**Hand-over note: customer visit, host robot**

The customer is a young company that will rent out conversation robots to trade fairs and hotels, and later to private homes. They want a life-size female android that stands on a round wheeled base. It greets people, talks, looks at them and gestures. It does not walk. Their first clients are signed, so they need working units soon, and their own staff must be able to service them on site.

**What it must do**
- 44 driven axes in all: travel, waist, arms, every finger, neck, eyes and face.
- Hold a leaflet or badge of 0.2 kg in either hand.
- Roll at 0.25 m/s or more and turn on the spot.
- Run 6 hours on its battery at an average of 100 W. Their chargers suit 25.6 V packs.
- Face, neck and hands must look and feel like skin. Staff change the face for another character in two minutes without tools, and the robot must know which face it wears.
- One stop button cuts every drive. The body must not fold over, nor the base roll away.

**Limits**
- Passes a doorway 850 mm wide and 2,050 mm high, standing.
- 70 kg at most, so that two people can lift it into a van.
- Wears a bought stretch suit and size 38 shoes.
- Dry indoor rooms, level floors, an attendant always present.

**Business**
- 20 a year, each to order.
- Build cost 45,000 euros at most. Tooling for the whole product 25,000 euros at most, because faces and body shape will change after the first rentals.
- We build it ourselves as a small-series workshop for show machines. Two fitters assemble each unit, and we have no budget for steel production moulds.

---

**1. Tipping sets the size of the base**

A tall figure on wheels fails first by falling over. The door allows 850 mm, so I take a 756 mm deck. Four casters swivel on a 280 mm radius, 208 mm ahead of and behind the axle. With 18 mm of trail the shortest support is 190 mm. At 62 kg, a push at shoulder height tips it at 608 N × 0.19 / 1.48 m = 78 N, if the centre of mass lies over the axle. A 600 mm deck, with its casters moved in to match, would tip at about 54 N.

Two driven wheels on a 480 mm track sit on the middle axle, so the base turns on the spot. Omni-wheels would add sideways travel that nobody asked for. The casters are sprung and the drive wheels rigid, so a small bump does not lift the drive wheels. The wheels give 2 × 6 N m / 0.075 m = 160 N. Rolling resistance of 3 % and 0.3 m/s² of acceleration need about 37 N.

**2. The legs are the frame, and the shoes carry nothing**

A central post would show between the legs. Instead, two 35 × 3 mm steel tubes run inside the leg shells, welded to foot plates and a pelvis plate. M8 screws pass through 42 mm spacers into an 8 mm bridge plate over the wheel drives, so neither foam soles nor deck are squeezed. At the tipping push each tube takes 39 N × 1.26 m = 49 N m. Over 2,225 mm³ that is 22 MPa, so the base tips long before a leg bends.

The deck is split, and notched under the soles. Each half slides out while the figure stands, which opens the battery and power board.

**3. A waist that stays up when power goes**

Yaw sits in the pelvis. Pitch and roll cross above it in an aluminium gimbal, each with a drive on one side and a 608 bearing opposite. Push rods would need room that a slim waist lacks. Up to 17 kg leaning 15° with its centre 0.25 m up asks 11 N m, and two level arms add about 8. The units are rated 35 N m and have power-off brakes.

**4. Costly drives only where they are needed**

Strain-wave units on every arm joint would strain the build cost. They go to waist and shoulders, seven in all. Eleven bus servos drive the neck and the rest of the arms. Needs are estimated from part weights with 0.2 kg in the hand:

| Joint | Needs | Rated | Peak |
|---|---|---|---|
| Shoulder | 4.1 N m | 15 | 28 |
| Elbow | 1.6 N m | 6 | 10.6 |
| Upper arm twist | 1.6 N m | 2.7 | 4.4 |
| Wrist, 0.43 kg at 70 mm | 0.3 N m | 0.6 | 1 |

In the upper arm two 6805 bearings take the bending, and the twist servo only turns.

Each finger has a 10 mm gearmotor in the palm, a bobbin and two tendons. At the knuckle that leaves 0.12 × 1.6 × 0.65 = 0.125 N m, or 1.6 N at an 80 mm fingertip. This is enough for gestures. A 0.2 kg leaflet weighs 2 N and the thumb presses with 0.125 / 0.063 = 2 N, so it needs friction of 0.5 on both faces; a grip test must show whether the thumb needs a stronger motor.

**5. A neck with the heavy parts low**

Two servos in the neck column tilt the head through push rods; working together they give pitch, working against each other roll. Stacked servos at the joint would thicken the neck. A head of up to 2.4 kg with its centre 0.1 m off the joint asks 2.4 N m, against 5.4 rated from both and 2.9 held for long.

**6. A face that comes off**

Wires anchored in the skin would move it well, but rule out a two-minute change. So magnets hold the silicone mask to skull and jaw, and levers with magnets draw eight more points along. An NFC tag in the mask tells the reader which face is on.

Two flat aluminium plates, 39 mm apart, carry ten of the fourteen face servos. The other four sit on the eye cradle, eye frame and jaw. The skull is then a plain shell that comes off for service.

**7. Moulds only for skin**

The body has 24 nylon shells. Even at 5,000 euros a mould, injection moulding would cost 120,000 euros, nearly five times the tooling limit. Sintering needs no mould, and a changed body shape costs only new files. Only the silicone skins have moulds.

**8. Power, stop and cables**

The battery holds 25.6 V × 30 Ah = 768 Wh, and six hours at 100 W use 78 % of it. The stop button opens the relay circuit. This cuts every drive rail and sets the brakes of wheels and waist, while the computer stays on.

The drives' power climbs one leg tube, data and the computer's supply the other, then both pass through the hollow yaw unit. Leads between waist units hang in free bows. Each arm's servo lead has an untied loop over the chest shelf for the shoulder's travel.

**Making**
- Floor plate, brackets, chest trays and yokes: laser-cut, bent where needed, powder-coated. The base's plates and wheel brackets are S235 steel. The loaded chest floor, shoulder brackets and shoulder yokes are S355; lighter bent parts are 5052 aluminium.
- Head plates, chest sides and waist cheeks: flat 6061 aluminium, anodised.
- Hubs and spindles: turned. Waist and neck crosses: milled.
- Sockets, hands, skull and shells: sintered PA12. Seats for small bearings are reamed.
- Eyes, lid bands and teeth: printed resin.
- Deck: routed ABS. Skirt: ABS strip rolled hot.
- Face, neck and hand skins: silicone, pressed in moulds.
- Bought: drives, battery, electronics, bearings, wheels, suit, shoes, wig.

**Assembly**
1. Fit casters, wheel drives, bridge, battery, boards and skirt to the floor plate; add the deck.
2. Set the soles and spacers, then bolt down the welded leg frame.
3. Build up waist, chest and neck.
4. Mount the head, then skull and cap.
5. Bolt on the arms, built on the bench with their shells and skins.
6. Fit the chest shells, neck skin and shoes, screw the leg shells together round the tubes, then put on the suit.
7. Seat the face and fit the wig.

**Check against the brief**
- Doorway: met. 756 mm wide, 767 mm deep over the stop button, 1,830 mm high, against 850 by 2,050 mm.
- Mass: met at an estimated 62 kg of 70; the first unit will be weighed.
- 44 axes: met. Travel 2, waist 3, arms 12, fingers 10, neck 3, eyes and face 14.
- Speed and turning: met. 240°/s on a 150 mm wheel gives 0.31 m/s against 0.25, and the two driven wheels turn the base on the spot.
- Six hours at 100 W from 25.6 V: met by calculation.
- 0.2 kg in the hand: missed for long holds in the arm twist's worst pose, 1.6 N m against 1.5; other poses to be tested for heat in long holds, and the grip for slipping.
- Face change in two minutes, reading of its tag, look and feel of the skin: to be tested.
- Stop: met for cutting every drive; the hold of the waist and wheel brakes is to be tested. Arms and neck have no brakes and may sink; if a test shows that a raised arm drops hard, the shoulder units need brakes. Pushing the stopped base away: missed.
- Suit and shoes: met once altered. The suit is opened along its inner leg seams and needs a hole for the stop button, the shoes are slit at the heel, and the soles are pierced for the bolts.
- Build cost and tooling: not costed. Sintered shells, flat plates and bus servos serve them. Both must be worked out against 45,000 and 25,000 euros.
- 20 a year with two fitters, first units soon: not shown; assembly hours and delivery times must be added up.
- Service by the customer's staff: a trial must show whether they can reach and swap a drive under the suit on site.
- Greeting, talk and gaze: speaker, microphones and eye cameras are drawn; the software is to be tested.

**Weak spots**
- 78 N is a modest push, and leaning forward with both arms out leaves about 65 N, so the attendant is part of the safety. Casters and wheels must stand wider, under a larger deck inside the 850 mm doorway, with ballast low down inside the 70 kg; a tip test must show what push it then stands. A stumbling visitor can still topple it, as even support out to the doorway's full width gives only 687 N × 0.425 / 1.48 m = 197 N, so the attendant must keep people from crowding it. The customer has yet to agree to that.
- The stop button sits behind, 100 mm above the floor, where the attendant has to stoop for it. It must move to hand height on the figure's back, through the suit; its seat in the curved back shell and its lead have to be worked out. At a height of 1.32 m about 73 N tips the leaning figure, so the tip test must also show that the button can be struck there in haste.
- Once the stop button is pressed the locked base cannot be pushed, as there is no brake release. The wheels need one that works only while held. Its place has to be worked out, and a circuit that feeds the wheels' brakes but no drive. A trial must show that the base can then be pushed against its 75:1 gearing without tipping.
- Shoulder units of this size may hold only 5 to 7 N m for long. Bus servos hold about a third of their peak: 1.5 N m at the arm twist, which is less than its worst pose asks, and 0.33 at the wrist, barely what a level hand asks. Software must keep long holds to a hanging upper arm with the thumb up: lifted 24° out to clear the body, it asks 1.6 N m × sin 24° = 0.65 N m of the twist, and next to nothing of the wrist.
- The 20 A fuse passes 512 W, less than all drives at full power, so software must stagger them.
- Each finger is one bone, so the hand cannot wrap round a glass.
- Magnets alone hold the deck. It can come away when the base is lifted by its rim, so screws must hold it to its posts.

**Open points**
- The model below has no wider base, higher stop button, brake release or deck screws yet.
- These four, the tip test, the costing, the customer's agreement on crowding and the other open tests and sums hold up its release; the two software rules, for long holds and for staggered drives, do not, but they must run before the first unit is handed over.

design.py (build123d, millimetres) builds the pieces and their assembly, and ends with product, the parts list, where each made piece names the folder of its shop programs. Part 1 of 4:

FILE: design.py
"""Life-size social android on a round wheeled base: 44 driven axes under a stretch suit and silicone skin.

The figure faces -y and +x is its left. Arm and hand pieces are drawn for the left side.
"""

import math
from collections import defaultdict, namedtuple
from contextlib import contextmanager
from functools import cache, partial
from itertools import accumulate

from build123d import *


X, Y, Z = Vector(1, 0, 0), Vector(0, 1, 0), Vector(0, 0, 1)
SIDES = {"left": 1, "right": -1}
PITCH = {2: 0.4, 2.5: 0.45, 3: 0.5, 4: 0.7, 5: 0.8, 6: 1, 8: 1.25, 10: 1.5}
CLEAR = {2: 2.4, 2.2: 2.6, 2.5: 2.9, 2.9: 3.3, 3: 3.4, 4: 4.5, 5: 5.5, 6: 6.6, 8: 9, 10: 11}
PILOT = {2.2: 1.7, 2.9: 2.3}  # for thread-forming screws in nylon
LEAD_IN, PLAY = 0.5, 0.3

# ---- Skeleton
DECK_D, DECK_Z = 756, 180
LEG_X, LEG_Y, TOE_OUT = 88, 28, 7
WAIST = Vector(0, -22, 1228)
SHOULDER = Vector(142, 12, 1480)
ARM_OUT, ARM_FORWARD, HAND_TURN, ARM_CLEAR = 8.3, 2.5, 30, 16
UPPER_ARM, FOREARM = 260, 238
NECK = Vector(0, 16, 1630)
EYE_Z, EYE_X, EYE_Y, EYE_R = 1706, 32, -66, 14

# ---- Outer form. Rows: z, x from, x to, y from, y to, fullness (2 is an ellipse)
CLOTH, PANEL, SKIN, RULED = 1, 2.5, 2.5, "ruled"
CUFF_Z, SEAM_Z, COLLAR_Z = 312, 1140, 1584
LEG = [(300, 55, 121, -6, 64, 2), (345, 54, 122, -7, 66, 2), (440, 46, 131, -14, 80, 2), (545, 32, 138, -24, 96, 2), (590, 28, 133, -31, 88, 2), (635, 24, 129, -44, 74, 2.1),
       (700, 21, 139, -60, 72, 2.1), (785, 14, 157, -82, 78, 2.1), (885, 7, 171, -100, 88, 2.2), (930, 5, 173, -104, 100, 2.3), (956, -4, 174, -106, 108, 2.5), (988, -52, 175, -108, 116, 2.6),
       (1020, -118, 175, -112, 120, 2.5), (1055, -158, 171, -116, 116, 2.35), (1090, -163, 163, -119, 106, 2.3), (1140, -144, 144, -120, 88, 2.3), (1180, -127, 127, -118, 74, 2.3),
       (1218, -118, 118, -116, 68, 2.4)]
TRUNK = [*LEG[-5:], (1260, -119, 119, -116, 70, 2.5), (1300, -121, 121, -115, 77, 2.6), (1340, -121, 121, -113, 85, 2.7), (1380, -121, 121, -110, 92, 2.8),
         (1420, -125, 125, -104, 95, 2.8), (1460, -131, 131, -92, 93, 2.6), (1490, -136, 136, -75, 87, 2.4), (1510, -136, 136, -59, 80, 2.3), (1526, -124, 124, -47, 74, 2.2),
         (1541, -94, 94, -39, 70, 2), (1553, -63, 63, -35, 67, 2), (1568, -49, 49, -33, 65, 2), (1590, -45, 45, -32, 64, 2), (1660, -44, 44, -31, 63, 2)]
BUST_X, BUST_Z, BUST, BUST_W, BUST_UP, BUST_DOWN, BRIDGE = 68, 1386, 64, 70, 112, 78, 0.45
HIP_TUCK = [(900, 0), (1110, 0), (1140, 0.8), (1180, 2)]  # the panels draw in where the suit slides over them
COLLAR_FLARE = [(1100, 0), (1548, 0), (1560, 4), (1584, 11)]
NECKLINE = [(0, 1468), (13, 1492), (27, 1528), (44, 1574), (60, 1590)]
ARM = [(-492, -29, 29, -30, 30, 2), (-445, -29, 29, -30, 30, 2), (-385, -33, 33, -34, 34, 2), (-325, -36, 36, -37, 37, 2), (-280, -37, 37, -37, 38, 2.1), (-262, -35, 35, -34, 37, 2.3),
       (-240, -38, 38, -37, 39, 2.2), (-180, -38, 38, -40, 42, 2.1), (-115, -36, 37, -42, 46, 2.1), (-55, -38, 40, -44, 48, 2.2), (0, -44, 41, -46, 46, 2.3), (18, -46, 36, -42, 42, 2.2),
       (32, -46, 24, -34, 34, 2.1), (41, -42, 8, -23, 23, 2), (46, -34, -12, -9, 9, 2)]
SLEEVE_SEAM, SLEEVE_END = -170, -486
PALM = [(-97, -7, 7, -35, 35, 3.4), (-92, -11, 11, -39, 39, 3.4), (-82, -13, 13, -40, 40, 3.3), (-68, -14, 14, -41, 39, 3), (-48, -17, 15, -50, 37, 2.7), (-26, -18, 17, -40, 34, 2.7), (0, -19, 19, -27, 27, 2.6),
        (10, -19, 19, -26, 26, 2.6), (32, -19, 19, -26, 26, 2.6)]
SHOE = [(-190, -10, 10, 22, 36, 2), (-184, -22, 22, 18, 45, 2.2), (-165, -35, 35, 14, 54, 2.4), (-125, -42, 42, 10, 65, 2.4), (-80, -40, 40, 10, 90, 2.3), (-45, -38, 38, 10, 118, 2.5),
        (0, -37, 37, 10, 128, 2.9), (40, -35, 35, 10, 114, 2.7), (62, -30, 30, 12, 80, 2.4), (72, -14, 14, 22, 52, 2)]
SOLE = [(0, -198), (24, -191), (41, -166), (48, -125), (45, -75), (41, -30), (43, 20), (41, 55), (26, 78), (0, 84)]
SOLE_H, SOLE_NOTCHES = 30, (-128, -72, -22, 30)

# ---- Head; heights from the eye line
HEAD = [(-107, -9, 9, -73, -52, 2), (-104, -20, 20, -81, -34, 2), (-98, -31, 31, -86, -16, 2), (-88, -43, 43, -87, 8, 2), (-75, -53, 53, -87, 36, 2.05), (-60, -59, 59, -88, 58, 2.15),
        (-45, -63, 63, -88, 74, 2.3), (-25, -67, 67, -87, 88, 2.5), (0, -69, 69, -86, 97, 2.55), (25, -70, 70, -89, 101, 2.5), (50, -69, 69, -86, 99, 2.35), (75, -60, 60, -75, 88, 2.2),
        (95, -44, 44, -54, 68, 2.1), (108, -24, 24, -27, 41, 2), (113, -7, 7, -3, 17, 2)]
# Swellings of the face: x, height, half width, half height, how far forward
BONES = [(30, 3, 19, 11, -3.5), (17, 1, 7, 9, -4), (40, -26, 19, 17, 4.5), (0, -94, 17, 10, 4), (0, -82, 18, 5, -2), (31, 20, 20, 7, 1.5)]
FLESH = [(12, -37, 5.5, 5.5, 5.5), (0, -33, 7, 6.5, 3), (27, -63, 5, 6, -0.8), (0, -50, 3, 5, -1), (0, -56, 20, 12, 2.5)]
NOSE = [(-47, 0, 9), (-44, 2, 9), (-41, 8, 9.5), (-37, 14.5, 10), (-32, 16.5, 10), (-24, 13, 10), (-12, 7, 9), (0, 2.5, 8.5), (10, 1, 9), (22, 0, 12)]  # height, how far forward, half width
MOUTH_Z, MOUTH_W, MOUTH_OPEN, UPPER_LIP, LOWER_LIP, POUT = -62, 24, 4.4, 9, 11, 6
EYE_SLIT = [[(18.5, -2), (24, 3), (32, 5), (40, 3.8), (46, 0.6)], [(46, 0.6), (41, -3.6), (33, -5.4), (25, -4.4), (18.5, -2)]]
BROW = [(13, 17.5, 2.2), (22, 20, 2.4), (34, 23.5, 2), (44, 25, 1.6), (51, 21.5, 1), (55, 17, 0.5)]  # x, height, half width
LID_R, MASK_BACK = 15.8, 30
# Guide strands of the wig from the face to the back of the head, each from the parting to its tip, and their thickness
HAIR = [([(1, -72, 78), (16, -72, 72), (40, -66, 54), (60, -52, 22), (68, -38, -20), (66, -32, -70), (62, -32, -125), (62, -56, -185), (58, -96, -226), (48, -112, -240)], 4),
        ([(1, -58, 93), (20, -58, 86), (46, -52, 63), (68, -40, 26), (78, -28, -20), (82, -24, -70), (84, -26, -125), (85, -52, -185), (80, -92, -226), (70, -118, -250)], 11),
        ([(1, -36, 106), (22, -36, 99), (50, -32, 74), (72, -22, 30), (82, -14, -20), (90, -10, -70), (96, -16, -125), (99, -46, -178), (98, -78, -212), (96, -100, -234)], 13),
        ([(1, -10, 113), (22, -8, 108), (52, -4, 84), (73, 2, 34), (82, 8, -20), (89, 10, -60), (94, 10, -95), (98, 10, -125), (98, 10, -150), (96, 10, -170)], 14),
        ([(1, 18, 113), (20, 22, 107), (49, 30, 83), (70, 38, 34), (79, 44, -20), (86, 48, -70), (90, 54, -120), (86, 58, -168), (80, 80, -212), (78, 92, -255)], 14),
        ([(1, 38, 109), (15, 48, 102), (36, 66, 76), (51, 80, 30), (57, 84, -20), (60, 84, -70), (62, 85, -125), (58, 80, -180), (54, 88, -235), (52, 96, -290)], 13),
        ([(0, 42, 108), (0, 58, 100), (0, 87, 76), (0, 102, 30), (0, 100, -20), (0, 96, -70), (0, 92, -125), (0, 92, -180), (0, 97, -240), (0, 99, -305)], 12)]
STRANDS = 16  # between two guides


# ---- Sculpting

def glide(rows, at):
    """The values between rows, on curves that never overshoot them."""
    at = min(max(at, rows[0][0]), rows[-1][0])
    k = max(i for i in range(len(rows) - 1) if rows[i][0] <= at)
    h = rows[k + 1][0] - rows[k][0]
    t, out = (at - rows[k][0]) / h, []
    for c in range(1, len(rows[0])):
        before, here, after = ((rows[j + 1][c] - rows[j][c]) / (rows[j + 1][0] - rows[j][0]) for j in (max(k - 1, 0), k, min(k + 1, len(rows) - 2)))
        p, q = (2 * here * s / (here + s) if here * s > 0 else 0 for s in (before, after))
        out.append((1 + 2 * t) * (1 - t) ** 2 * rows[k][c] + t * t * (3 - 2 * t) * rows[k + 1][c] + h * t * (1 - t) * ((1 - t) * p - t * q))
    return out


def oval(rows, z, turn):
    """The point of the section at z; turn runs from the back (0) over the left side to the front (pi)."""
    x0, x1, y0, y1, n = glide(rows, z)
    r = (abs(math.sin(turn)) ** n + abs(math.cos(turn)) ** n) ** (-1 / n)
    return (x0 + x1 + (x1 - x0) * r * math.sin(turn)) / 2, (y0 + y1 + (y1 - y0) * r * math.cos(turn)) / 2


def bell(*offsets):
    return math.exp(-sum(v * v for v in offsets))


def swell(table, x, z):
    return sum(h * bell((x - side * at) / wide, (z - high) / tall) for at, high, wide, tall, h in table for side in ((1, -1) if at else (1,)))


def leg(z, turn):
    return oval(LEG, z, turn)


def hip(z, turn):
    (x, y), (tuck,) = leg(z, turn), glide(HIP_TUCK, z)
    return x - tuck * math.sin(turn), y - tuck * math.cos(turn)


def arm(z, turn):
    return oval(ARM, z, turn)


def palm(z, turn):
    return oval(PALM, z, turn)


def trunk(z, turn):
    x, y = oval(TRUNK, z, turn)
    rise = (z - BUST_Z) / (BUST_UP if z > BUST_Z else BUST_DOWN)
    across = (abs(x) - BUST_X) / BUST_W if abs(x) > BUST_X else BRIDGE * math.cos(x / BUST_X * math.pi / 2)
    lift = BUST * bell(1.25 * across ** 2 + 1.25 * rise ** 2 + 0.25) / bell(0.25) * max(0, min(1, -3 * math.cos(turn))) ** 2
    return x, y - lift


def bodice(z, turn):
    (x, y), (flare,) = trunk(z, turn), glide(COLLAR_FLARE, z)
    return x + flare * math.sin(turn), y + flare * math.cos(turn)


def skull(z, turn):
    x, y = oval(HEAD, z, turn)
    return x, y - swell(BONES, x, z) * max(0, -math.cos(turn)) ** 0.7


def face(z, turn):
    x, y = skull(z, turn)
    if math.cos(turn) < 0:
        forward, wide = glide(NOSE, z)
        full = max(0, 1 - (x / (MOUTH_W + 1)) ** 2)
        upper = (z - MOUTH_Z - full * (MOUTH_OPEN / 2 + 0.3 * UPPER_LIP - bell(x / 3))) / (1.5 + 0.45 * UPPER_LIP * full)
        lower = (MOUTH_Z - z - full * (MOUTH_OPEN / 2 + 0.4 * LOWER_LIP)) / (1.5 + 0.45 * LOWER_LIP * full)
        y -= forward * bell(x / wide) + swell(FLESH, x, z) + POUT * full * (bell(upper * abs(upper) ** 0.4) + bell(lower * abs(lower) ** 0.4))
    return x, y


def under(form, z, turn, depth):
    """The point that lies depth below the form's surface, in the plane of its section."""
    x, y = form(z, turn)
    if not depth:
        return Vector(x, y, z)
    (xa, ya), (xb, yb), (xc, yc), (xd, yd) = form(z, turn - 0.02), form(z, turn + 0.02), form(z - 1, turn), form(z + 1, turn)
    run = math.hypot(xb - xa, yb - ya)
    nx, ny = (ya - yb) / run, (xb - xa) / run
    depth *= min(math.hypot(1, ((xd - xc) * nx + (yd - yc) * ny) / 2), 3.2)
    return Vector(x - depth * nx, y - depth * ny, z)


def levels(start, step, end):
    count = max(1, round(abs(end - start) / step))
    return [start + (end - start) * k / count for k in range(count + 1)]


def even(form, low, high, step):
    """Heights of a loft's sections, step apart along the surface: uneven sections make a loft bulge."""
    fine = levels(low, step / 6, high)
    rings = [[(*form(z, k * math.pi / 8), z) for k in range(16)] for z in fine]
    run = [0, *accumulate(sum(map(math.dist, a, b)) / 16 for a, b in zip(rings, rings[1:]))]
    return [glide(list(zip(run, fine)), s)[0] for s in levels(0, step, run[-1])]


def loop(points):
    return Wire([Edge.make_spline(points, periodic=True, parameters=list(range(len(points) + 1)))])


def section(form, z, depth=0, count=24, crowd=0):
    """crowd gathers the points at the front."""
    turns = [2 * math.pi * k / count for k in range(count)]
    return loop([under(form, z, t + crowd * math.sin(t), depth) for t in turns])


@cache
def sculpt(form, span, depth=0, count=24, crowd=0):
    """The solid under a form's surface; span: from, to, step, and RULED for long forms that hardly bend between two sections."""
    return Solid.make_loft([section(form, z, depth, count, crowd) for z in even(form, *span[:3])], RULED in span)


@cache
def hollow(form, span, outer, inner, count=24, crowd=0):
    """The wall between two depths under a form's surface, open at both ends."""
    faces = [sculpt(form, span, depth, count, crowd).faces() for depth in (outer, inner)]
    walls = [f for side in faces for f in side if f.geom_type != GeomType.PLANE]
    rims = [[f.outer_wire() for f in side.filter_by(GeomType.PLANE).sort_by()] for side in faces]
    return Solid(Shell([*walls, *(Face(a, [b]) for a, b in zip(*rims))])).fix()


def on_front(form, x, z, depth=0):
    """The point of a form's front at x and z."""
    low, high = math.pi / 2, 1.5 * math.pi
    for _ in range(24):
        mid = (low + high) / 2
        low, high = (mid, high) if form(z, mid)[0] > x else (low, mid)
    return Vector(x, form(z, low)[1] + depth, z)


def within(form, rows, point):
    x0, x1, y0, y1, n = glide(rows, point.Z)
    inside = abs(2 * point.X / (x1 - x0)) ** n + abs((2 * point.Y - y0 - y1) / (y1 - y0)) ** n < 1
    return rows[0][0] < point.Z < rows[-1][0] and (inside or abs(point.X) < x1 and on_front(form, point.X, point.Z).Y < point.Y < (y0 + y1) / 2)


# ---- Plain features

def block(x0, x1, y0, y1, z0, z1):
    return Solid.make_box(abs(x1 - x0), abs(y1 - y0), abs(z1 - z0), Plane((min(x0, x1), min(y0, y1), min(z0, z1))))


def rod(start, way, d, length):
    """A cylinder from start along way: added it is a boss, subtracted a hole."""
    return Solid.make_cylinder(d / 2, length, Plane(Vector(start), z_dir=way))


def rods(starts, way, d, length):
    return [rod(start, way, d, length) for start in starts]


def strut(start, end, d):
    way = Vector(end) - Vector(start)
    return rod(start, way, d, way.length)


def turned(profile, start=(0, 0, 0), way=Z):
    """A solid of revolution from (radius, height) corners, standing at start."""
    return Solid.revolve(Face(Wire.make_polygon([(r, 0, h) for r, h in profile])), 360, Axis.Z).moved(at(start, way))


def tapped(start, way, d, depth):
    """A blind tapped hole: the thread, the core hole beyond it and the drill's point."""
    core, deep = (d - PITCH[d]) / 2, depth + 3 * PITCH[d]
    return turned([(0, 0), (d / 2, 0), (d / 2, depth), (core, depth), (core, deep), (0, deep + 0.6 * core)], start, way)


def countersunk(start, way, d, length):
    head, hole = 1.12 * d, CLEAR[d] / 2
    return turned([(0, 0), (head, 0), (hole, head - hole), (hole, length), (0, length)], start, way)


def seat(start, way, d, depth):
    """A bore with a lead-in."""
    return turned([(0, 0), (d / 2 + LEAD_IN, 0), (d / 2, LEAD_IN), (d / 2, depth), (0, depth)], start, way)


def at(origin, z=Z, x=None):
    return Location(Plane(Vector(origin), x_dir=x, z_dir=z))


def flipped(frame):
    """The frame's mirror image on the right side, for a piece that is symmetric about its own yz plane."""
    plane = Plane(frame)
    origin, x, z = (Vector(-v.X, v.Y, v.Z) for v in (plane.origin, plane.x_dir, plane.z_dir))
    return at(origin, z, -x)


def spot(frame, *point):
    return (frame * Pos(*point)).position


def circle(d, count, start=0, z=0):
    return [Vector(d / 2, 0, z).rotate(Axis.Z, start + 360 * k / count) for k in range(count)]


def ball(centre, r):
    return Solid.make_sphere(r, Plane(Vector(centre), x_dir=Y, z_dir=X), -90, 90)


def cut(*tools):
    add(list(tools), mode=Mode.SUBTRACT, clean=False)


def keep(tool):
    add(tool, mode=Mode.INTERSECT, clean=False)


def join(*solids):
    add(list(solids), clean=False)


def largest(part):
    """What is left of a trimmed shell, without the offcuts."""
    return max(part.solids(), key=lambda s: s.volume)


def mirrored(part):
    return mirror(part, Plane.YZ)


# ---- Frames of the limbs

def shoulder_frame(side):
    return Pos(side * SHOULDER.X, SHOULDER.Y, SHOULDER.Z) * Rot(-ARM_FORWARD, 0, 0)


def arm_frame(side):
    return shoulder_frame(side) * Rot(0, -side * ARM_OUT, 0)


def hand_frame(side):
    return arm_frame(side) * Pos(0, 0, -UPPER_ARM - FOREARM) * Rot(0, 0, -side * HAND_TURN)


def foot_frame(side):
    return Pos(side * LEG_X, LEG_Y, DECK_Z) * Rot(0, 0, side * TOE_OUT)


HEAD_FRAME = Pos(0, 0, EYE_Z)

# ---- Suit, shoes and wig
LEG_LEVELS = (CUFF_Z, SEAM_Z, 8, RULED)
BODICE_LEVELS = (SEAM_Z, COLLAR_Z, 11)
ZIP_W, ZIP_H, ZIP_END = 7, 1.6, 1166
WAVE, HAIR_LAYER = 0.7, 2.6  # depth of the locks, and of the hair where it falls free


@cache
def make_suit_leg_left():
    with BuildPart() as cloth:
        add(hollow(leg, LEG_LEVELS, 0, CLOTH, 32), clean=False)
        keep(block(0, 300, -300, 300, 0, 2000))
    return cloth.part


def sleeve_form(side, depth):
    solid = sculpt(arm, (SLEEVE_SEAM - bool(depth), ARM[-1][0] - 1.5 * depth, 7), depth)
    return (solid if side > 0 else solid.mirror(Plane.YZ)).moved(arm_frame(side))


def neckline():
    return Solid.extrude(Face(Wire.make_polygon([(x, 0, z) for x, z in NECKLINE] + [(-x, 0, z) for x, z in NECKLINE[:0:-1]])), -200 * Y)


def zip_chain():
    stations = [on_front(bodice, 0, z) for z in levels(ZIP_END, 8, NECKLINE[0][1] - 12)]
    return Solid.make_loft([Wire.make_polygon([p + Vector(x * ZIP_W / 2, -y * ZIP_H, 0) for x, y in ((-1, -0.4), (1, -0.4), (1, 0.6), (0.4, 1), (-0.4, 1), (-1, 0.6))]) for p in stations])


@cache
def make_suit_body():
    with BuildPart() as cloth:
        add(hollow(bodice, BODICE_LEVELS, 0, CLOTH, 48, 0.3))
        cut(neckline())
        join(zip_chain())
        for side in SIDES.values():
            cut(sleeve_form(side, CLOTH))
    return largest(cloth.part)


@cache
def make_upper_sleeve_left():
    with BuildPart() as cloth:
        add(sleeve_form(1, 0))
        cut(sleeve_form(1, CLOTH))
        cut(sculpt(bodice, BODICE_LEVELS, 0, 48, 0.3))
    return largest(cloth.part)


@cache
def make_lower_sleeve():
    with BuildPart() as cloth:
        add(hollow(arm, (SLEEVE_END, SLEEVE_SEAM, 5, RULED), 0, CLOTH), clean=False)
    return cloth.part


def zip_frame():
    top, low = (on_front(bodice, 0, NECKLINE[0][1] - drop) for drop in (0, 30))
    return Location(Plane(top, x_dir=X, z_dir=X.cross(top - low)))


@cache
def make_zip_slider():
    with BuildPart() as slider:
        with BuildSketch():
            with Locations((0, -5)):
                Trapezoid(10, 11, 75, rotation=180)
        extrude(amount=5.6)
        with BuildSketch(Plane.XY.offset(4.6)):
            with Locations((0, -15)):
                SlotOverall(18, 4.5, rotation=90)
            with Locations((0, -29)):
                Ellipse(6, 9)
                Circle(2, mode=Mode.SUBTRACT)
        extrude(amount=2)
    return slider.part


def sole_outline(z, grow=0):
    points = [(x + grow, y) for x, y in SOLE[1:-1]]
    return loop([Vector(x, y, z) for x, y in [(0, SOLE[-1][1] + grow), *((-x, y) for x, y in points[::-1]), (0, SOLE[0][1] - grow), *points]])


def shoe(along, turn):
    return oval(SHOE, along, turn)


def ankle(depth):
    return sculpt(leg, (DECK_Z + 60, CUFF_Z + bool(depth > CLOTH), 24), depth).moved(foot_frame(1).inverse())


@cache
def shoe_form(depth):
    """The last of the knit upper; its sections lie across the foot."""
    solid = sculpt(shoe, (SHOE[0][0] + 2 * depth, SHOE[-1][0] - 2 * depth, 10), depth)
    return solid.rotate(Axis.X, 90).rotate(Axis.Z, 180)


@cache
def make_shoe_upper_left():
    with BuildPart() as upper:
        add(shoe_form(0))
        join(ankle(CLOTH))
        cut(shoe_form(2))
        cut(ankle(CLOTH + 2))
        cut(block(-60, 60, -220, 120, 0, SOLE_H))
    return largest(upper.part)


@cache
def make_shoe_sole():
    with BuildPart() as sole:
        add(Solid.make_loft([sole_outline(z, grow) for z, grow in ((0, -3), (7, 0.5), (16, 1), (25, -0.5), (SOLE_H, -3))]))
        cut(*(rod((side * (glide([p[::-1] for p in SOLE], y)[0] + 1), y, -1), Z, 9, SOLE_H + 2) for y in SOLE_NOTCHES for side in SIDES.values()))
        cut(*(rod((x, y, -1), Z, SPACER_D + 0.5, SOLE_H + 2) for x, y in FOOT_BOLTS), rod((0, 0, -1), Z, LEG_BORE, SOLE_H + 2))
    return sole.part


def strand(share):
    """Inner and outer line of the hair, share of the way from the face (0) to the back of the head."""
    *flat, thick = glide([(k, *(v for p in points for v in p), thick) for k, (points, thick) in enumerate(HAIR)], share)
    guide = [(k, *flat[3 * k:3 * k + 3]) for k in range(len(flat) // 3)]
    ragged, ridge = math.sin(2.5 * math.pi * share) ** 2, math.cos(5 * math.pi * share) * (0.7 + 0.3 * math.cos(math.pi * share))
    inner, outer = [], []
    for t in [k / 18 * (guide[-1][0] - 0.4 * ragged * (k / 18) ** 3) for k in range(19)]:
        point = Vector(*glide(guide, t))
        out = (point - Vector(0, NECK.Y - 8, min(point.Z, 30) - max(0, -120 - point.Z) * 0.5)).normalized()
        while within(face, HEAD, point) or within(bodice, TRUNK, point + EYE_Z * Z - 0.2 * out):
            point += 0.15 * out
        (full,) = glide([(0, 0.7), (1.8, 0.45), (3, 0.7), (5, 1), (6.5, 1), (8, 0.6), (9, 0.12)], t)
        (loose,) = glide([(1, 0), (2.4, 1), (7, 1), (8.4, 0)], t)  # it lies on the crown and on the shoulders, and falls free between them
        inner.append(point + out * loose * max(0, 1 + full * thick - HAIR_LAYER))
        outer.append(point + out * (1 + full * (thick + WAVE * ridge)))
    return inner, outer


@cache
def make_wig():
    half = [strand(share) for share in levels(0, 1 / STRANDS, len(HAIR) - 1)]
    lines = half + [[[Vector(-p.X, p.Y, p.Z) for p in line] for line in pair] for pair in half[-2::-1]]
    curves = [[Edge.make_spline(line, parameters=list(range(len(line)))) for line in pair] for pair in lines]
    rims = [Wire([inner, Edge.make_line(inner @ 1, outer @ 1), outer, Edge.make_line(inner @ 0, outer @ 0)]) for inner, outer in curves]
    with BuildPart() as hair:
        add(Solid(Shell([*Shell.make_loft(rims, ruled=True).faces(), *(Face.make_surface_from_curves(*curves[end]) for end in (0, -1))])).fix(), clean=False)
    return hair.part


# ---- Silicone skins
FACE_LEVELS = (-107, 113, 2.6)
EYES = [Vector(side * EYE_X, EYE_Y, 0) for side in SIDES.values()]
BIB_W, BIB_Z, NAPE_Z = 66, 1452, 1526
NECK_LEVELS, NECK_OUT, NECK_IN = (BIB_Z - 8, 1660, 9), CLOTH + 0.1, CLOTH + SKIN
# Magnets of the mask (x, height): those that hold it, and those that the levers draw along
MAGNET_D, MAGNET_H, MASK_MAGNET = 6, 1.5, SKIN
SKULL_MAGNETS = [(0, 68), (0, -24), *((side * x, z) for x, z in ((36, 56), (62, 22), (58, -34)) for side in SIDES.values())]
JAW_MAGNETS = [(side * 24, -88) for side in SIDES.values()]
PULLS = {"brow": (31, 28), "smile": (30, -62), "cheek": (42, -59), "upper lip": (0, -51), "lower lip": (0, -77)}
TAG = (-18, 66)
PULL_POINTS = [(side * x, z) for x, z in PULLS.values() for side in ((1, -1) if x else (1,))]


def head_form(depth):
    return sculpt(skull, (-107 + 1.2 * depth, 113 - 1.2 * depth, 6), depth, 40, 0.5)


def on_skull(x, z):
    """A frame on the front of the head's form, with z pointing out of it."""
    normal = (on_front(skull, x + 1, z) - on_front(skull, x - 1, z)).cross(on_front(skull, x, z + 1) - on_front(skull, x, z - 1))
    return at(on_front(skull, x, z), normal)


def face_form():
    return sculpt(face, FACE_LEVELS, 0, 96, 0.82)


def throat(depth):
    """The neck where it enters the head, in the head's frame."""
    return sculpt(trunk, (1575, 1670, 20), depth).moved(HEAD_FRAME.inverse())


def slit(curves, side=1):
    """An opening through the front of the face."""
    return Solid.extrude(Face(Wire([Edge.make_spline([Vector(side * x, -120, z) for x, z in curve]) for curve in curves])), (120 + EYE_Y + 3) * Y)


def mouth():
    half = MOUTH_OPEN / 2
    return slit([[(-MOUTH_W + 1, MOUTH_Z), (-11, MOUTH_Z + 0.8 * half), (0, MOUTH_Z + 0.8 * half), (11, MOUTH_Z + 0.8 * half), (MOUTH_W - 1, MOUTH_Z)],
                 [(MOUTH_W - 1, MOUTH_Z), (11, MOUTH_Z - half), (0, MOUTH_Z - 1.2 * half), (-11, MOUTH_Z - half), (-MOUTH_W + 1, MOUTH_Z)]])


def ear(side):
    with BuildPart() as shell:
        with BuildSketch(Plane((side * 62, 13, -14), x_dir=Y, z_dir=side * X)):
            Ellipse(13, 26)
        extrude(amount=13)
        fillet(shell.edges().filter_by(GeomType.ELLIPSE).sort_by(Axis((0, 0, 0), side * X))[-1], 2.5)
        with BuildSketch(Plane((side * 75, 12, -13), x_dir=Y, z_dir=side * X)):
            Ellipse(8, 18)
        extrude(amount=-4)
    return shell.part


@cache
def face_blank():
    with BuildPart() as blank:
        add(face_form(), clean=False)
        join(*(ball(eye, LID_R + 1) for eye in EYES), *(ear(side) for side in SIDES.values()))
        cut(*(rod(on_front(face, side * 6.5, -41.5, 0.8), (0, -0.5, -1), 4.6, 4) for side in SIDES.values()))
    return blank.part


def face_hollows():
    """The skull, the eyeballs, the openings, and the pockets of the magnets and of the tag."""
    pockets = [rod((0, 0, -MASK_MAGNET - 1), Z, MAGNET_D - 2 * STRETCH, MAGNET_H + 1).moved(on_skull(*place)) for place in [*SKULL_MAGNETS, *JAW_MAGNETS, *PULL_POINTS]]
    return [[head_form(SKIN)], [ball(eye, LID_R) for eye in EYES], [mouth(), *(slit(EYE_SLIT, side) for side in SIDES.values()), throat(CLOTH + SKIN)],
            [*pockets, rod(-(SKIN - 0.55) * Z, -Z, 10, 2).moved(on_skull(*TAG))]]


@cache
def make_face_mask():
    with BuildPart() as mask:
        add(face_blank(), clean=False)
        cut(block(-90, 90, MASK_BACK, 120, -120, 120))
        for hollows in face_hollows():
            cut(*hollows)
    return largest(mask.part)


@cache
def make_brow_left():
    rings = []
    for x in levels(BROW[0][0], 4, BROW[-1][0]):
        z, half = glide(BROW, x)
        low, high = on_front(face, x, z - half), on_front(face, x, z + half)
        rings.append(Wire.make_polygon([low, high, high - 0.8 * Y, low - 0.8 * Y]))
    with BuildPart() as brow:
        add(Solid.make_loft(rings))
    return brow.part


@cache
def make_lashes_left():
    rings = []
    for x in levels(21, 2, 47):
        (z,) = glide(EYE_SLIT[0], x)
        lid = EYE_Y - math.sqrt(max(0, (LID_R + 1) ** 2 - (x - EYE_X) ** 2 - z * z))
        root, long = Vector(x, min(lid, on_front(face, x, z + 0.5).Y), z), 2 + 0.15 * (x - 21)
        rings.append(Wire.make_polygon([root, root + 1.2 * Z, root + Vector(0, -long, 1.4 + 0.3 * long), root + Vector(0, -long, 0.8 + 0.3 * long), root + Vector(0, -0.5 * long, -0.2)]))
    with BuildPart() as lashes:
        add(Solid.make_loft(rings))
    return lashes.part


def bib(play=0):
    """What the neck skin covers of chest and nape."""
    return block(-BIB_W - play, BIB_W + play, -200, 0, BIB_Z - play, 1700).fuse(block(-BIB_W - play, BIB_W + play, -1, 200, NAPE_Z - play, 1700))


@cache
def make_neck_skin():
    with BuildPart() as neck:
        add(hollow(trunk, NECK_LEVELS, NECK_OUT, NECK_IN, 48, 0.3))
        keep(bib())
        cut(head_form(0).moved(HEAD_FRAME))
    return largest(neck.part)


# Fingers: place of the knuckle on the left palm, spread, curl, roll about its own length, length
DIGITS = {"thumb": (-5.5, -40, -50, -24, 13, -28, 63), "index": (0, -28, -92, 1, 6, 0, 74), "middle": (0, -9.4, -94, 0.5, 10, 0, 80), "ring": (0, 9.4, -93, -0.5, 14, 0, 74), "little": (0, 28, -91, -1.5, 18, 0, 63)}
FINGER = [(0, 8.8), (0.15, 8.7), (0.42, 8.4), (0.55, 7.7), (0.72, 7.3), (0.88, 6.6), (0.95, 5.3), (0.985, 3.6), (1, 2.2)]  # share of the length, radius
FINGER_NAMES = {63: "Short", 74: "Medium", 80: "Long"}
FINGER_CURL, FINGER_SKIN, PALM_SKIN, WRIST_Z, STRETCH = 0.17, 1.6, 2, 30, 0.05
FINGER_BEND, FINGER_NECK, FINGER_ROOT = 70, 3, 17  # range of the knuckle; half the thickness of the bone next to it, and where the bone fills the skin


def finger_frame(name):
    """The knuckle's axis is x; the finger hangs along -z and curls toward -y."""
    x, y, z, spread, curl, roll, _ = DIGITS[name]
    return Pos(x, y, z) * Rot(spread, curl, 0) * Rot(0, 0, roll - 90)


def finger_form(length, depth, start):
    rings = []
    for s in even(lambda s, turn: (glide(FINGER, s / length)[0], 0), start, length, 3.5):
        r, share = glide(FINGER, s / length)[0], max(s / length, 0)
        rings.append(Wire.make_circle(r - depth, Plane((0, -FINGER_CURL * length * share ** 2, depth * share ** 8 - s), x_dir=-Y, z_dir=Z)))
    return Solid.make_loft(rings)


def nail(length):
    share = 0.88
    with BuildPart() as plate:
        with BuildSketch(Plane.XY.offset(-9)):
            with Locations((0, -6.8)):
                Circle(7.4)
        extrude(amount=15)
        with BuildSketch(Plane.XZ.offset(1.5)):
            with Locations((0, -1)):
                RectangleRounded(8.6, 13, 3.6)
        extrude(amount=-3, mode=Mode.INTERSECT)
    return plate.part.moved(Pos(0, glide(FINGER, share)[0] - FINGER_CURL * length * share ** 2 - 0.2, -share * length) * Rot(-24, 0, 0))


@cache
def finger_blank(length):
    with BuildPart() as blank:
        add(finger_form(length, 0, -2))
        join(nail(length))
    return blank.part


@cache
def make_finger_skin(length):
    with BuildPart() as skin:
        add(finger_blank(length))
        cut(finger_form(length, FINGER_SKIN, -3))
    return skin.part


def palm_form(depth):
    return sculpt(palm, (PALM[0][0] + 1.5 * depth, WRIST_Z + depth / 2, 4), depth, 32)


def finger_openings():
    """A hole for each finger, and a crease on the side toward which it curls."""
    hole, crease = rod((0, 0, 1), -Z, 2 * FINGER[0][1] - 0.3, 26), block(-5.3, 5.3, -FINGER_NECK - 0.3, 12, 0, -20).rotate(Axis.X, -FINGER_BEND)
    return [opening.moved(finger_frame(name)) for name in DIGITS for opening in (hole, crease)]


@cache
def make_palm_skin_left():
    with BuildPart() as skin:
        add(palm_form(0))
        cut(palm_form(PALM_SKIN))
        cut(*finger_openings())
    return largest(skin.part)


# ---- Standard parts
CAP_HEADS = {2: 3.8, 2.5: 4.5, 3: 5.5, 4: 7, 5: 8.5, 8: 13}
BUTTON_HEADS = {2.5: (4.7, 1.4), 3: (5.7, 1.65), 4: (7.6, 2.2), 5: (9.5, 2.75)}
PAN_HEADS = {2.2: (4.2, 1.8), 2.9: (5.5, 2.4)}
NUTS = {3: (5.5, 4), 4: (7, 5), 10: (16, 11.4)}
BEARINGS = {"684": (4, 5.6, 9, 4), "608": (8, 12.5, 22, 7), "6804": (20, 23.8, 32, 7), "6805": (25, 28.8, 37, 7)}  # bore, inner ring, outside, width
FIT, BOND = 0.03, 0.3  # play where a bearing is bonded to a machined face, and to a sintered one
SEATS = {size: round(BEARINGS[size][2] + FIT, 2) for size in ("684", "608")}
INSERT_D, INSERT_L, GROMMET_HOLE = 4, 6, 22


@cache
def make_screw(kind, d, length):
    r = d / 2
    if kind == "Cap":
        head = [(CAP_HEADS[d] / 2, 0), (CAP_HEADS[d] / 2, 0.9 * d), (0.45 * CAP_HEADS[d], d)]
    elif kind in ("Button", "Tapping"):
        across, high = (BUTTON_HEADS if kind == "Button" else PAN_HEADS)[d]
        head = [(across / 2, 0), (across / 2, 0.3 * high), (0.4 * across, 0.7 * high), (0.25 * across, high)]
    else:
        head = [(1.12 * d, 0)] if kind == "Flat" else []
    shank = [(0, -length), (0.8 * r, -length), (r, 0.2 * d - length), (r, -0.62 * d * (kind == "Flat"))]
    top = (shank + head)[-1][1]
    with BuildPart() as screw:
        add(turned([*shank, *head, (0, top)]))
        with BuildSketch(Plane.XY.offset(top)):
            RegularPolygon(0.3 * d, 6)
        extrude(amount=-0.4 * d, mode=Mode.SUBTRACT)
    return screw.part


@cache
def make_nut(d):
    flats, high = NUTS[d]
    with BuildPart() as nut:
        with BuildSketch():
            RegularPolygon(flats / 2, 6, major_radius=False)
            Circle(d / 2, mode=Mode.SUBTRACT)
        extrude(amount=high)
    return nut.part


@cache
def make_ring(outside, inside, length):
    """Discs, dowels, magnets, spacers, tubes and bearing rings, standing on z = 0."""
    with BuildPart() as ring:
        with BuildSketch():
            Circle(outside / 2)
            if inside:
                Circle(inside / 2, mode=Mode.SUBTRACT)
        extrude(amount=length)
    return ring.part


def make_inner_ring(size):
    bore, ring, _, wide = BEARINGS[size]
    return make_ring(ring, bore, wide)


def make_outer_ring(size):
    _, ring, outside, wide = BEARINGS[size]
    return make_ring(outside, ring + 0.4, wide)


@cache
def make_insert():
    with BuildPart() as insert:
        add(turned([(1.5, 0), (INSERT_D / 2, 0), (INSERT_D / 2, -INSERT_L), (1.5, -INSERT_L)]))
    return insert.part


@cache
def make_grommet(t):
    """For a sheet that lies between z = 0 and t."""
    r = GROMMET_HOLE / 2
    with BuildPart() as grommet:
        add(turned([(r - 2, -2), (r + 1.5, -2), (r + 2.5, 0), (r, 0), (r, t), (r + 2.5, t), (r + 1.5, t + 2), (r - 2, t + 2)]))
    return grommet.part


@cache
def make_standoff():
    with BuildPart() as standoff:
        with BuildSketch():
            RegularPolygon(2.75, 6, major_radius=False)
        extrude(amount=STANDOFF)
        join(rod((0, 0, 0), -Z, 3, 4))
        cut(rod((0, 0, STANDOFF), -Z, 3, 6))
    return standoff.part


# ---- Bought drives
Unit = namedtuple("Unit", "d long hub proud bore case_circle case_screw hub_circle hub_screw")
UNITS = {"Waist": Unit(80, 42, 50, 10, 14, 68, 4, 34, 5), "Shoulder": Unit(54, 40, 34, 8, 8, 46, 3, 22, 4)}
REAR_CIRCLE, UNIT_THREAD = 30, 7
Bus = namedtuple("Bus", "wide long deep nose horn circle screw idler")
BUS = {"Elbow": Bus(33.5, 58.5, 44, 13.75, 26, 20, 2.5, True), "Twist": Bus(28.5, 46.5, 34, 11.25, 20.5, 16, 2, False),
       "Forearm": Bus(20, 34, 26, 9.5, 16, 12, 2, False), "Wrist": Bus(20, 34, 26, 9.5, 16, 12, 2, True)}
HORN, CRADLE, CRADLE_PLAY = 4, 3, 0.1
MICRO_W, MICRO_L, MICRO_NOSE, MICRO_UNDER, MICRO_OVER, MICRO_LUGS = 8, 23.5, 5.75, 11, 5.5, (-8, 20)
LEVER_LOW, LEVER_TOP, SPLINE_D, SPLINE_TOP = 6.5, 10.5, 4, 9.3
FINGER_MOTOR_D, FINGER_MOTOR_FLATS, FINGER_MOTOR_L, FINGER_SHAFT = 10, 8, 30, 7.5


def case_holes(unit):
    return circle(unit.case_circle, 6)


def hub_holes(unit):
    return circle(unit.hub_circle, 4, 45, unit.proud)


def rear_holes(unit):
    return circle(REAR_CIRCLE, 4, 45, -unit.long)


@cache
def make_unit_case(size):
    """A brushless servo unit with strain wave gearing and a crossed-roller output bearing; its front face is z = 0."""
    unit = UNITS[size]
    r, room = unit.d / 2, unit.bore / 2 + 3.2
    with BuildPart() as case:
        add(turned([(room, 0), (r, 0), (r, -12), (r - 1, -12), (r - 1, 8 - unit.long), (r, 8 - unit.long), (r, 1.5 - unit.long), (r - 1.5, -unit.long), (room, -unit.long)]))
        cut(*rods(case_holes(unit), -Z, unit.case_screw, UNIT_THREAD), *rods(rear_holes(unit), Z, 3, UNIT_THREAD))
    return case.part


@cache
def make_unit_output(size):
    unit = UNITS[size]
    r, bore = unit.hub / 2, unit.bore / 2
    with BuildPart() as output:
        add(turned([(bore, unit.proud), (r - LEAD_IN, unit.proud), (r, unit.proud - LEAD_IN), (r, PLAY), (bore + 3, PLAY), (bore + 3, 4 - unit.long), (bore, 4 - unit.long)]))
        cut(*rods(hub_holes(unit), -Z, unit.hub_screw, unit.proud - 1))
    return output.part


def side_holes(bus, which="all"):
    """Tapped M2.5 holes in the +x side of a bus servo: all, the far pair or the low pair."""
    far, low, high = bus.long - bus.nose - 6, -HORN - 0.75 * bus.deep, -HORN - 0.25 * bus.deep
    pairs = {"far": [(far, low), (far, high)], "low": [(far, low), (0, low)], "all": [(far, low), (far, high), (0, low), (0, high)]}
    return [Vector(bus.wide / 2, y, z) for y, z in pairs[which]]


def both_sides(points):
    return [(Vector(side * p.X, p.Y, p.Z), side * X) for p in points for side in SIDES.values()]


def horn_holes(bus, z=0):
    return circle(bus.circle, 4, 45, z)


@cache
def make_bus_case(size):
    """A serial bus servo; the horn's face is z = 0 and the body runs toward +y."""
    bus = BUS[size]
    with BuildPart() as case:
        with BuildSketch(Plane.XY.offset(-HORN)):
            with Locations((0, bus.long / 2 - bus.nose)):
                RectangleRounded(bus.wide, bus.long, 2)
        extrude(amount=-bus.deep)
        cut(rod((0, 0, -HORN), -Z, 6.2, bus.deep if bus.idler else 8), *(rod(p, -way, 2.5, 4) for p, way in both_sides(side_holes(bus))))
    return case.part


@cache
def make_bus_horn(size):
    bus = BUS[size]
    back = -2 * HORN - bus.deep
    with BuildPart() as horn:
        add(rod((0, 0, 0), -Z, bus.horn, HORN - PLAY))
        join(rod((0, 0, 0), -Z, 6, -back if bus.idler else HORN + 7))
        if bus.idler:
            join(rod((0, 0, back), Z, bus.horn, HORN - PLAY))
        cut(*rods(horn_holes(bus), -Z, bus.screw, -back))
    return horn.part


def micro_lugs(z=0):
    return [Vector(0, y, z) for y in MICRO_LUGS]


def micro_window(depth):
    return block(-MICRO_W / 2 - 0.25, MICRO_W / 2 + 0.25, -MICRO_NOSE - 0.25, MICRO_L - MICRO_NOSE + 0.25, 0, -depth)


@cache
def make_micro_case():
    """A coreless micro servo; its lugs bear on z = 0."""
    with BuildPart() as case:
        add(block(-MICRO_W / 2, MICRO_W / 2, -MICRO_NOSE, MICRO_L - MICRO_NOSE, -MICRO_UNDER, MICRO_OVER))
        join(block(-MICRO_W / 2, MICRO_W / 2, MICRO_LUGS[0] - 2.5, MICRO_LUGS[1] + 2.5, 0, 1.5))
        cut(*rods(micro_lugs(), Z, CLEAR[2], 2), rod((0, 0, MICRO_OVER), -Z, SPLINE_D + 0.2, 5))
    return case.part


def spline(low, high):
    return Solid.extrude(Face(Wire.make_polygon([p * (1 - 0.12 * (k % 2)) + low * Z for k, p in enumerate(circle(SPLINE_D, 16))])), (high - low) * Z)


@cache
def make_micro_shaft():
    with BuildPart() as shaft:
        add(rod((0, 0, 1), Z, SPLINE_D, LEVER_LOW - 1.2))
        join(spline(LEVER_LOW - 0.2, SPLINE_TOP))
        cut(rod((0, 0, SPLINE_TOP), -Z, 2, 5))
    return shaft.part


def motor_body(play=0):
    flat = FINGER_MOTOR_FLATS / 2 + play
    return rod(play * Z, -Z, FINGER_MOTOR_D + 2 * play, FINGER_MOTOR_L + 2 * play).intersect(block(-flat, flat, -9, 9, 1, -2 * FINGER_MOTOR_L)).solids()[0]


@cache
def make_finger_motor():
    with BuildPart() as case:
        add(motor_body())
        cut(rod((0, 0, 0), -Z, 3.1, 6))
    return case.part


def flatted(d, flat, start, length):
    return rod((0, 0, start), Z, d, length).cut(block(-d, d, flat - d / 2, d, max(start, 0.5), start + length))


@cache
def make_finger_shaft():
    with BuildPart() as shaft:
        add(flatted(3, 2.5, -5, 5 + FINGER_SHAFT))
    return shaft.part


# Bought electronics: length, width, height
MODULES = {"Computer": (120, 56, 36), "Converter": (56, 50, 22), "Bus adapter": (50, 26, 12), "Speaker": (70, 28, 22), "Wheel driver": (100, 64, 26)}


def module_holes(name, z=0):
    long, wide, _ = MODULES[name]
    return [Vector(side * (long / 2 + 5), side * (wide / 2 - 6), z) for side in SIDES.values()]


@cache
def make_module(name):
    long, wide, high = MODULES[name]
    with BuildPart() as module:
        with BuildSketch():
            RectangleRounded(long + 20, wide, 3)
        extrude(amount=2)
        join(block(-long / 2, long / 2, -wide / 2, wide / 2, 0, high))
        cut(*rods(module_holes(name), Z, CLEAR[3], 2))
        if name == "Speaker":
            cut(*rods([(x, -wide / 2, high / 2) for x in (-18, 18)], Y, 18, 2))
        else:
            cut(*(block(x - 1.5, x + 1.5, -wide, wide, 0.8 * high, high) for x in levels(6 - long / 2, 8, long / 2 - 6)))
    return module.part


@cache
def make_board(long, wide, thick, holes, d):
    with BuildPart() as board:
        with BuildSketch():
            RectangleRounded(wide, long, 2)
            with Locations(*holes):
                Circle(d / 2, mode=Mode.SUBTRACT)
        extrude(amount=thick)
    return board.part


def strip(corners, t, wide):
    """Bent sheet, wide along x, with an inside radius of t; corners lie on its middle line, in y and z."""
    points = [Vector(0, *corner) for corner in corners]
    normals = [X.cross(b - a).normalized() for a, b in zip(points, points[1:])]
    mitres = [normals[0], *(a + b for a, b in zip(normals, normals[1:])), normals[-1]]
    outline = Face(Wire.make_polygon([p + m * t / 2 for p, m in zip(points, mitres)] + [p - m * t / 2 for p, m in zip(points, mitres)][::-1]))
    for before, point, mitre in zip(points, points[1:-1], mitres[1:]):
        inward = math.copysign(1, (before - point).dot(mitre))
        for way, r in ((inward, t), (-inward, 2 * t)):
            outline = outline.fillet_2d(r, [outline.vertices().sort_by_distance(point + mitre * way * t / 2)[0]])
    return Solid.extrude(outline.translate(-wide / 2 * X), wide * X)

DECK_T, DECK_UNDER, RIB_PITCH, RIB_W, RIB_DEEP, DECK_GAP = 12, DECK_Z - 12, 9, 3, 0.5, 1
FLOOR_D, FLOOR_Z, FLOOR_T = 716, 30, 5
FLOOR_BREAK = 0.3  # the edges of its underside are broken so much, for the hands that lift the base
FLOOR_TOP = FLOOR_Z + FLOOR_T
SKIRT_D, SKIRT_T, SKIRT_Z, BAND_T, BAND_H, SKIRT_GAP = 734, 3, 24, 5, 34, 1
SKIRT_IN = SKIRT_D / 2 - SKIRT_T
WHEEL_D, WHEEL_W, WHEEL_WEB, WHEEL_BORE, WHEEL_CIRCLE, TRACK = 150, 32, 6, 24, 44, 480
MOTOR_X, MOTOR_CIRCLE, MOTOR_PILOT, MOTOR_SHAFT = 198, 40, 26, 12
KEY_W, KEY_TOP, KEYWAY_TOP = 4, 7.5, 7.8  # parallel key 4 x 4, DIN 6885
HUB_START, HUB_FLANGE, HUB_SEAT, HUB_END = 10, 20, 26, 40
BRIDGE_T, BRIDGE_Y, BRIDGE_W, BRACKET_T, BRACKET_LEG = 8, 10, 150, 5, 40
BRIDGE_Z = DECK_UNDER - BRIDGE_T
BRACKET_BOLTS = [Vector(MOTOR_X - 26, y, 0) for y in (-48, 48)]
CASTER_H, CASTER_WHEEL, CASTER_TRAIL, CASTER_HOLE, CASTER_SPAN, CASTER_T = 70, 50, 18, 96, 66, 3
CASTERS = [Rot(0, 0, angle) * Pos(280, 0, 0) for angle in (48, 132, 228, 312)]
POST_D, POST_THREAD, DECK_MAGNET, DECK_POCKET = 16, 10, (15, 5), (15.1, 5.2)
POSTS = [Vector(335, 0, 0).rotate(Axis.Z, angle) for angle in (20, 90, 160, 200, 270, 340)]
CLIPS = [Rot(0, 0, angle) for angle in range(0, 360, 60)]
CLIP_BOLT, CLIP_SCREW, CLIP_W = 340, 52, 16
BATTERY, BATTERY_Y, STRAP_BOLT, STRAP_T = (200, 170, 124), 190, 117, 2
CLIP_BACK = SKIRT_IN - BAND_T - 0.1
BATTERY_CLIPS = [Pos(0, BATTERY_Y, 0) * Rot(0, 0, angle) * Pos(-CLIP_BACK - BATTERY[1] / 2 - 0.1, 0, 0) for angle in (90, 270)]
POWER_BOARD, POWER_Y, STANDOFF = (90, 150, 1.6, tuple((x, y) for x in (-69, 69) for y in (-39, 39)), 3.2), -150, 10
POWER_PLUGS = {"Battery": (-48, 35), "Charging socket": (-16, 35), "Main switch": (-52, -14), "Stop button": (-22, -36), "Computer": (-44, -36), "Body": (54, 20), "Wheels": (54, -20)}
DRIVER_Y = -255
PORTS = {"Stop button": (100, 22), "Main switch": (110, 20), "Charging socket": (72, 16)}  # angle round the skirt, fine thread
PORT_Z, PORT_NUT = 100, 4
SPACER_D, LEG_D, LEG_WALL, LEG_BORE, FOOT_T = 16, 35, 3, 26, 10
FOOT_BOLTS = [(x, y) for x in (-15, 15) for y in (-62, 32)]
FOOT_Z = DECK_Z + SOLE_H
POST_L, FOOT_SPACER, NOTCH_W = DECK_UNDER - FLOOR_TOP, (SPACER_D, 9, FOOT_Z - DECK_UNDER), 48


def foot_points(points, z):
    return [Vector(*tuple(spot(foot_frame(side), x, y, 0))[:2], z) for side in SIDES.values() for x, y in points]


def bracket_bolts(z):
    return [Vector(side * p.X, p.Y, z) for p in BRACKET_BOLTS for side in SIDES.values()]


@cache
def make_floor_plate():
    with BuildPart() as plate:
        with BuildSketch():
            Circle(FLOOR_D / 2)
            with Locations((TRACK / 2, 0), (-TRACK / 2, 0)):
                RectangleRounded(WHEEL_W + 14, WHEEL_D - 10, 6, mode=Mode.SUBTRACT)
            with Locations(*(place.position for place in CASTERS)):
                Circle(CASTER_HOLE / 2, mode=Mode.SUBTRACT)
        extrude(amount=FLOOR_T)
        cut(*rods([*bracket_bolts(0), *(spot(place, 0, side * CASTER_SPAN, 0) for place in CASTERS for side in SIDES.values()), (STRAP_BOLT, BATTERY_Y, 0), (-STRAP_BOLT, BATTERY_Y, 0)], Z, 5, FLOOR_T),
            *rods([spot(place, CLIP_BOLT, 0, 0) for place in CLIPS + BATTERY_CLIPS], Z, 4, FLOOR_T), *rods(POSTS, Z, CLEAR[5], FLOOR_T),
            *rods([*((x, y + POWER_Y, 0) for x, y in POWER_BOARD[3]), *(p + DRIVER_Y * Y for p in module_holes("Wheel driver"))], Z, 3, FLOOR_T))
    return plate.part


@cache
def make_drive_bracket():
    """Its web lies on y = 0 and its x runs across the bridge, with the middle between the bolts."""
    half = BRACKET_T / 2
    low, high = FLOOR_TOP + half, BRIDGE_Z - half
    with BuildPart() as bracket:
        add(strip([(-BRACKET_LEG, low), (half, low), (half, high), (-BRACKET_LEG, high)], BRACKET_T, BRIDGE_W - 30))
        axle = at((0, 0, WHEEL_D / 2), Y, X)
        cut(*(hole.moved(axle) for hole in [rod((0, 0, 0), Z, MOTOR_PILOT + 0.4, BRACKET_T), *rods(circle(MOTOR_CIRCLE, 4, 45), Z, CLEAR[5], BRACKET_T)]))
        for p in BRACKET_BOLTS:
            cut(rod((p.Y, p.X - MOTOR_X, FLOOR_TOP), Z, CLEAR[5], BRACKET_T), rod((p.Y, p.X - MOTOR_X, BRIDGE_Z), -Z, 5, BRACKET_T))
    return bracket.part


@cache
def make_bridge_plate():
    with BuildPart() as plate:
        with BuildSketch():
            with Locations((0, BRIDGE_Y)):
                RectangleRounded(2 * MOTOR_X, BRIDGE_W, 12)
                RectangleRounded(70, 90, 15, mode=Mode.SUBTRACT)
        extrude(amount=BRIDGE_T)
        cut(*rods(foot_points(FOOT_BOLTS, 0), Z, 8, BRIDGE_T), *rods(foot_points([(0, 0)], 0), Z, LEG_BORE, BRIDGE_T), *(countersunk(p, -Z, 5, BRIDGE_T) for p in bracket_bolts(BRIDGE_T)))
    return plate.part


@cache
def make_wheel_motor():
    with BuildPart() as motor:
        add(turned([(0, -168), (22, -168), (22, -142), (25, -142), (25, -62), (26, -62), (26, 0), (MOTOR_PILOT / 2, 0), (MOTOR_PILOT / 2, 3), (6.1, 3), (6.1, -20), (0, -20)]))
        cut(*rods(circle(MOTOR_CIRCLE, 4, 45), -Z, 5, 10))
    return motor.part


@cache
def make_wheel_shaft():
    """With its key."""
    with BuildPart() as shaft:
        add(rod((0, 0, -19), Z, MOTOR_SHAFT, 19 + HUB_END))
        join(block(-(KEY_W - FIT) / 2, (KEY_W - FIT) / 2, 0, KEY_TOP, HUB_START + 2, HUB_END - 3))
    return shaft.part


HUB_PROFILE = [(6.01, HUB_START), (13, HUB_START), (13, HUB_FLANGE), (29, HUB_FLANGE), (29, HUB_SEAT), (WHEEL_BORE / 2 - 0.05, HUB_SEAT), (WHEEL_BORE / 2 - 0.05, HUB_END - 0.5), (WHEEL_BORE / 2 - 0.55, HUB_END), (6.01, HUB_END)]
HUB_SCREW = (HUB_START + HUB_FLANGE) / 2


@cache
def make_wheel_hub():
    with BuildPart() as hub:
        add(turned(HUB_PROFILE))
        cut(*rods(circle(WHEEL_CIRCLE, 4, 45, HUB_FLANGE), Z, 5, HUB_SEAT - HUB_FLANGE), rod((0, 0, HUB_SCREW), Y, 4, 14), block(-KEY_W / 2, KEY_W / 2, 0, KEYWAY_TOP, HUB_START, HUB_END))
    return hub.part


@cache
def make_wheel():
    r = WHEEL_D / 2
    with BuildPart() as wheel:
        add(turned([(WHEEL_BORE / 2, 0), (r - 4, 0), (r, 4), (r, WHEEL_W - 4), (r - 4, WHEEL_W), (r - 20, WHEEL_W), (r - 24, WHEEL_WEB), (WHEEL_BORE / 2, WHEEL_WEB)]))
        cut(*rods(circle(WHEEL_CIRCLE, 4, 45), Z, CLEAR[5], WHEEL_WEB))
    return wheel.part


@cache
def make_caster_bracket():
    low, high = FLOOR_TOP + CASTER_T / 2, CASTER_H + CASTER_T / 2
    with BuildPart() as bracket:
        add(strip([(-78, low), (-50, low), (-50, high), (50, high), (50, low), (78, low)], CASTER_T, 44))
        cut(rod((0, 0, CASTER_H), Z, CLEAR[10], CASTER_T), *rods([(0, side * CASTER_SPAN, FLOOR_TOP) for side in SIDES.values()], Z, CLEAR[5], CASTER_T))
    return bracket.part


@cache
def make_caster_stem():
    with BuildPart() as stem:
        add(turned([(0, 53), (8, 53), (8, 55.7), (4, 55.7), (4, 61.3), (16, 61.3), (16, CASTER_H), (5, CASTER_H), (5, CASTER_H + 15), (0, CASTER_H + 15)]))
    return stem.part


@cache
def make_caster_fork():
    axle = Vector(0, CASTER_TRAIL, CASTER_WHEEL / 2)
    with BuildPart() as fork:
        with BuildSketch(Plane.YZ):
            Polygon((-15, 61), (-15, 52), (CASTER_TRAIL - 6, 19), (CASTER_TRAIL + 7, 19), (CASTER_TRAIL + 7, 30), (16, 61), align=None)
        extrude(amount=13, both=True)
        cut(block(-10.5, 10.5, -30, 50, 0, 56), rod((0, 0, 50), Z, 8.2, 12))
        join(rod(axle - 13 * X, X, 6, 26))
    return fork.part


@cache
def make_battery():
    long, wide, high = BATTERY
    with BuildPart() as battery:
        with BuildSketch():
            RectangleRounded(long, wide, 6)
        extrude(amount=high)
        chamfer(battery.edges().group_by(Axis.Z)[-1], 3)
        join(*rods([(side * 60, -wide / 2, 90) for side in SIDES.values()], -Y, 14, 8))
    return battery.part


@cache
def make_battery_strap():
    side, high, end = BATTERY[0] / 2 + 1.2, BATTERY[2] + 1, STRAP_BOLT + 10
    with BuildPart() as strap:
        add(strip([(-end, 1), (-side, 1), (-side, high), (side, high), (side, 1), (end, 1)], STRAP_T, 40))
        cut(*rods([(0, way * STRAP_BOLT, 0) for way in SIDES.values()], Z, CLEAR[5], 2))
    return strap.part


@cache
def make_angle_clip():
    """It holds the skirt, or stops an end of the battery. Its y runs outward from the middle of the base."""
    out = CLIP_BACK - STRAP_T / 2
    with BuildPart() as clip:
        add(strip([(CLIP_BOLT - 9, FLOOR_TOP + 1), (out, FLOOR_TOP + 1), (out, CLIP_SCREW + 8)], STRAP_T, CLIP_W))
        cut(rod((0, CLIP_BOLT, FLOOR_TOP), Z, CLEAR[4], 2), rod((0, out - 1, CLIP_SCREW), Y, CLEAR[2.9], 2))
    return clip.part


@cache
def make_skirt_pad():
    """Cemented inside the skirt, it gives a clip's screw its length of thread."""
    with BuildPart() as pad:
        with BuildSketch():
            RectangleRounded(CLIP_W, CLIP_W, 2)
            Circle(PILOT[2.9] / 2, mode=Mode.SUBTRACT)
        extrude(amount=BAND_T)
    return pad.part


@cache
def make_deck_post():
    with BuildPart() as post:
        add(make_ring(POST_D, 0, POST_L))
        cut(tapped((0, 0, 0), Z, 5, POST_THREAD))
    return post.part


def port_frame(name):
    return Rot(0, 0, PORTS[name][0]) * at((SKIRT_D / 2, 0, PORT_Z), X, Y)


def hoop(outside, t, high):
    """A rolled strip whose ends meet behind the figure."""
    return make_ring(outside, outside - 2 * t, high).cut(block(-SKIRT_GAP / 2, SKIRT_GAP / 2, 0, outside, 0, high))


@cache
def make_skirt():
    with BuildPart() as skirt:
        add(hoop(SKIRT_D, SKIRT_T, DECK_UNDER - SKIRT_Z).translate(SKIRT_Z * Z))
        cut(*(rod((0, 0, 2), -Z, d + 0.4, 8).moved(port_frame(name)) for name, (_, d) in PORTS.items()))
        cut(*(rod((SKIRT_IN - 1, 0, CLIP_SCREW), X, PILOT[2.9], 5).moved(place) for place in CLIPS))
    return skirt.part


@cache
def make_rim_band():
    with BuildPart() as band:
        add(hoop(SKIRT_D + 2 * BAND_T, BAND_T, BAND_H))
    return band.part


@cache
def make_port(name):
    r, (head, high) = PORTS[name][1] / 2, {"Stop button": (20, 26), "Main switch": (11.5, 5), "Charging socket": (10, 6)}[name]
    crown = [(14, 0), (14, 12), (9, 12), (9, 17), (head, 17), (head, 22), (12, high)] if name == "Stop button" else [(head, 0), (head, 2), (r - 2, 2), (r - 2, high)]
    with BuildPart() as port:
        add(turned([(0, -30), (r, -30), (r, 0), *crown, (0, high)]))
    return port.part


def deck_ribs():
    return levels(-40 * RIB_PITCH + LEG_Y % RIB_PITCH + RIB_PITCH / 2, RIB_PITCH, 39 * RIB_PITCH + LEG_Y % RIB_PITCH + RIB_PITCH / 2)


def deck_posts(half):
    return [p for p in POSTS if half * (p.Y - LEG_Y) > 0]
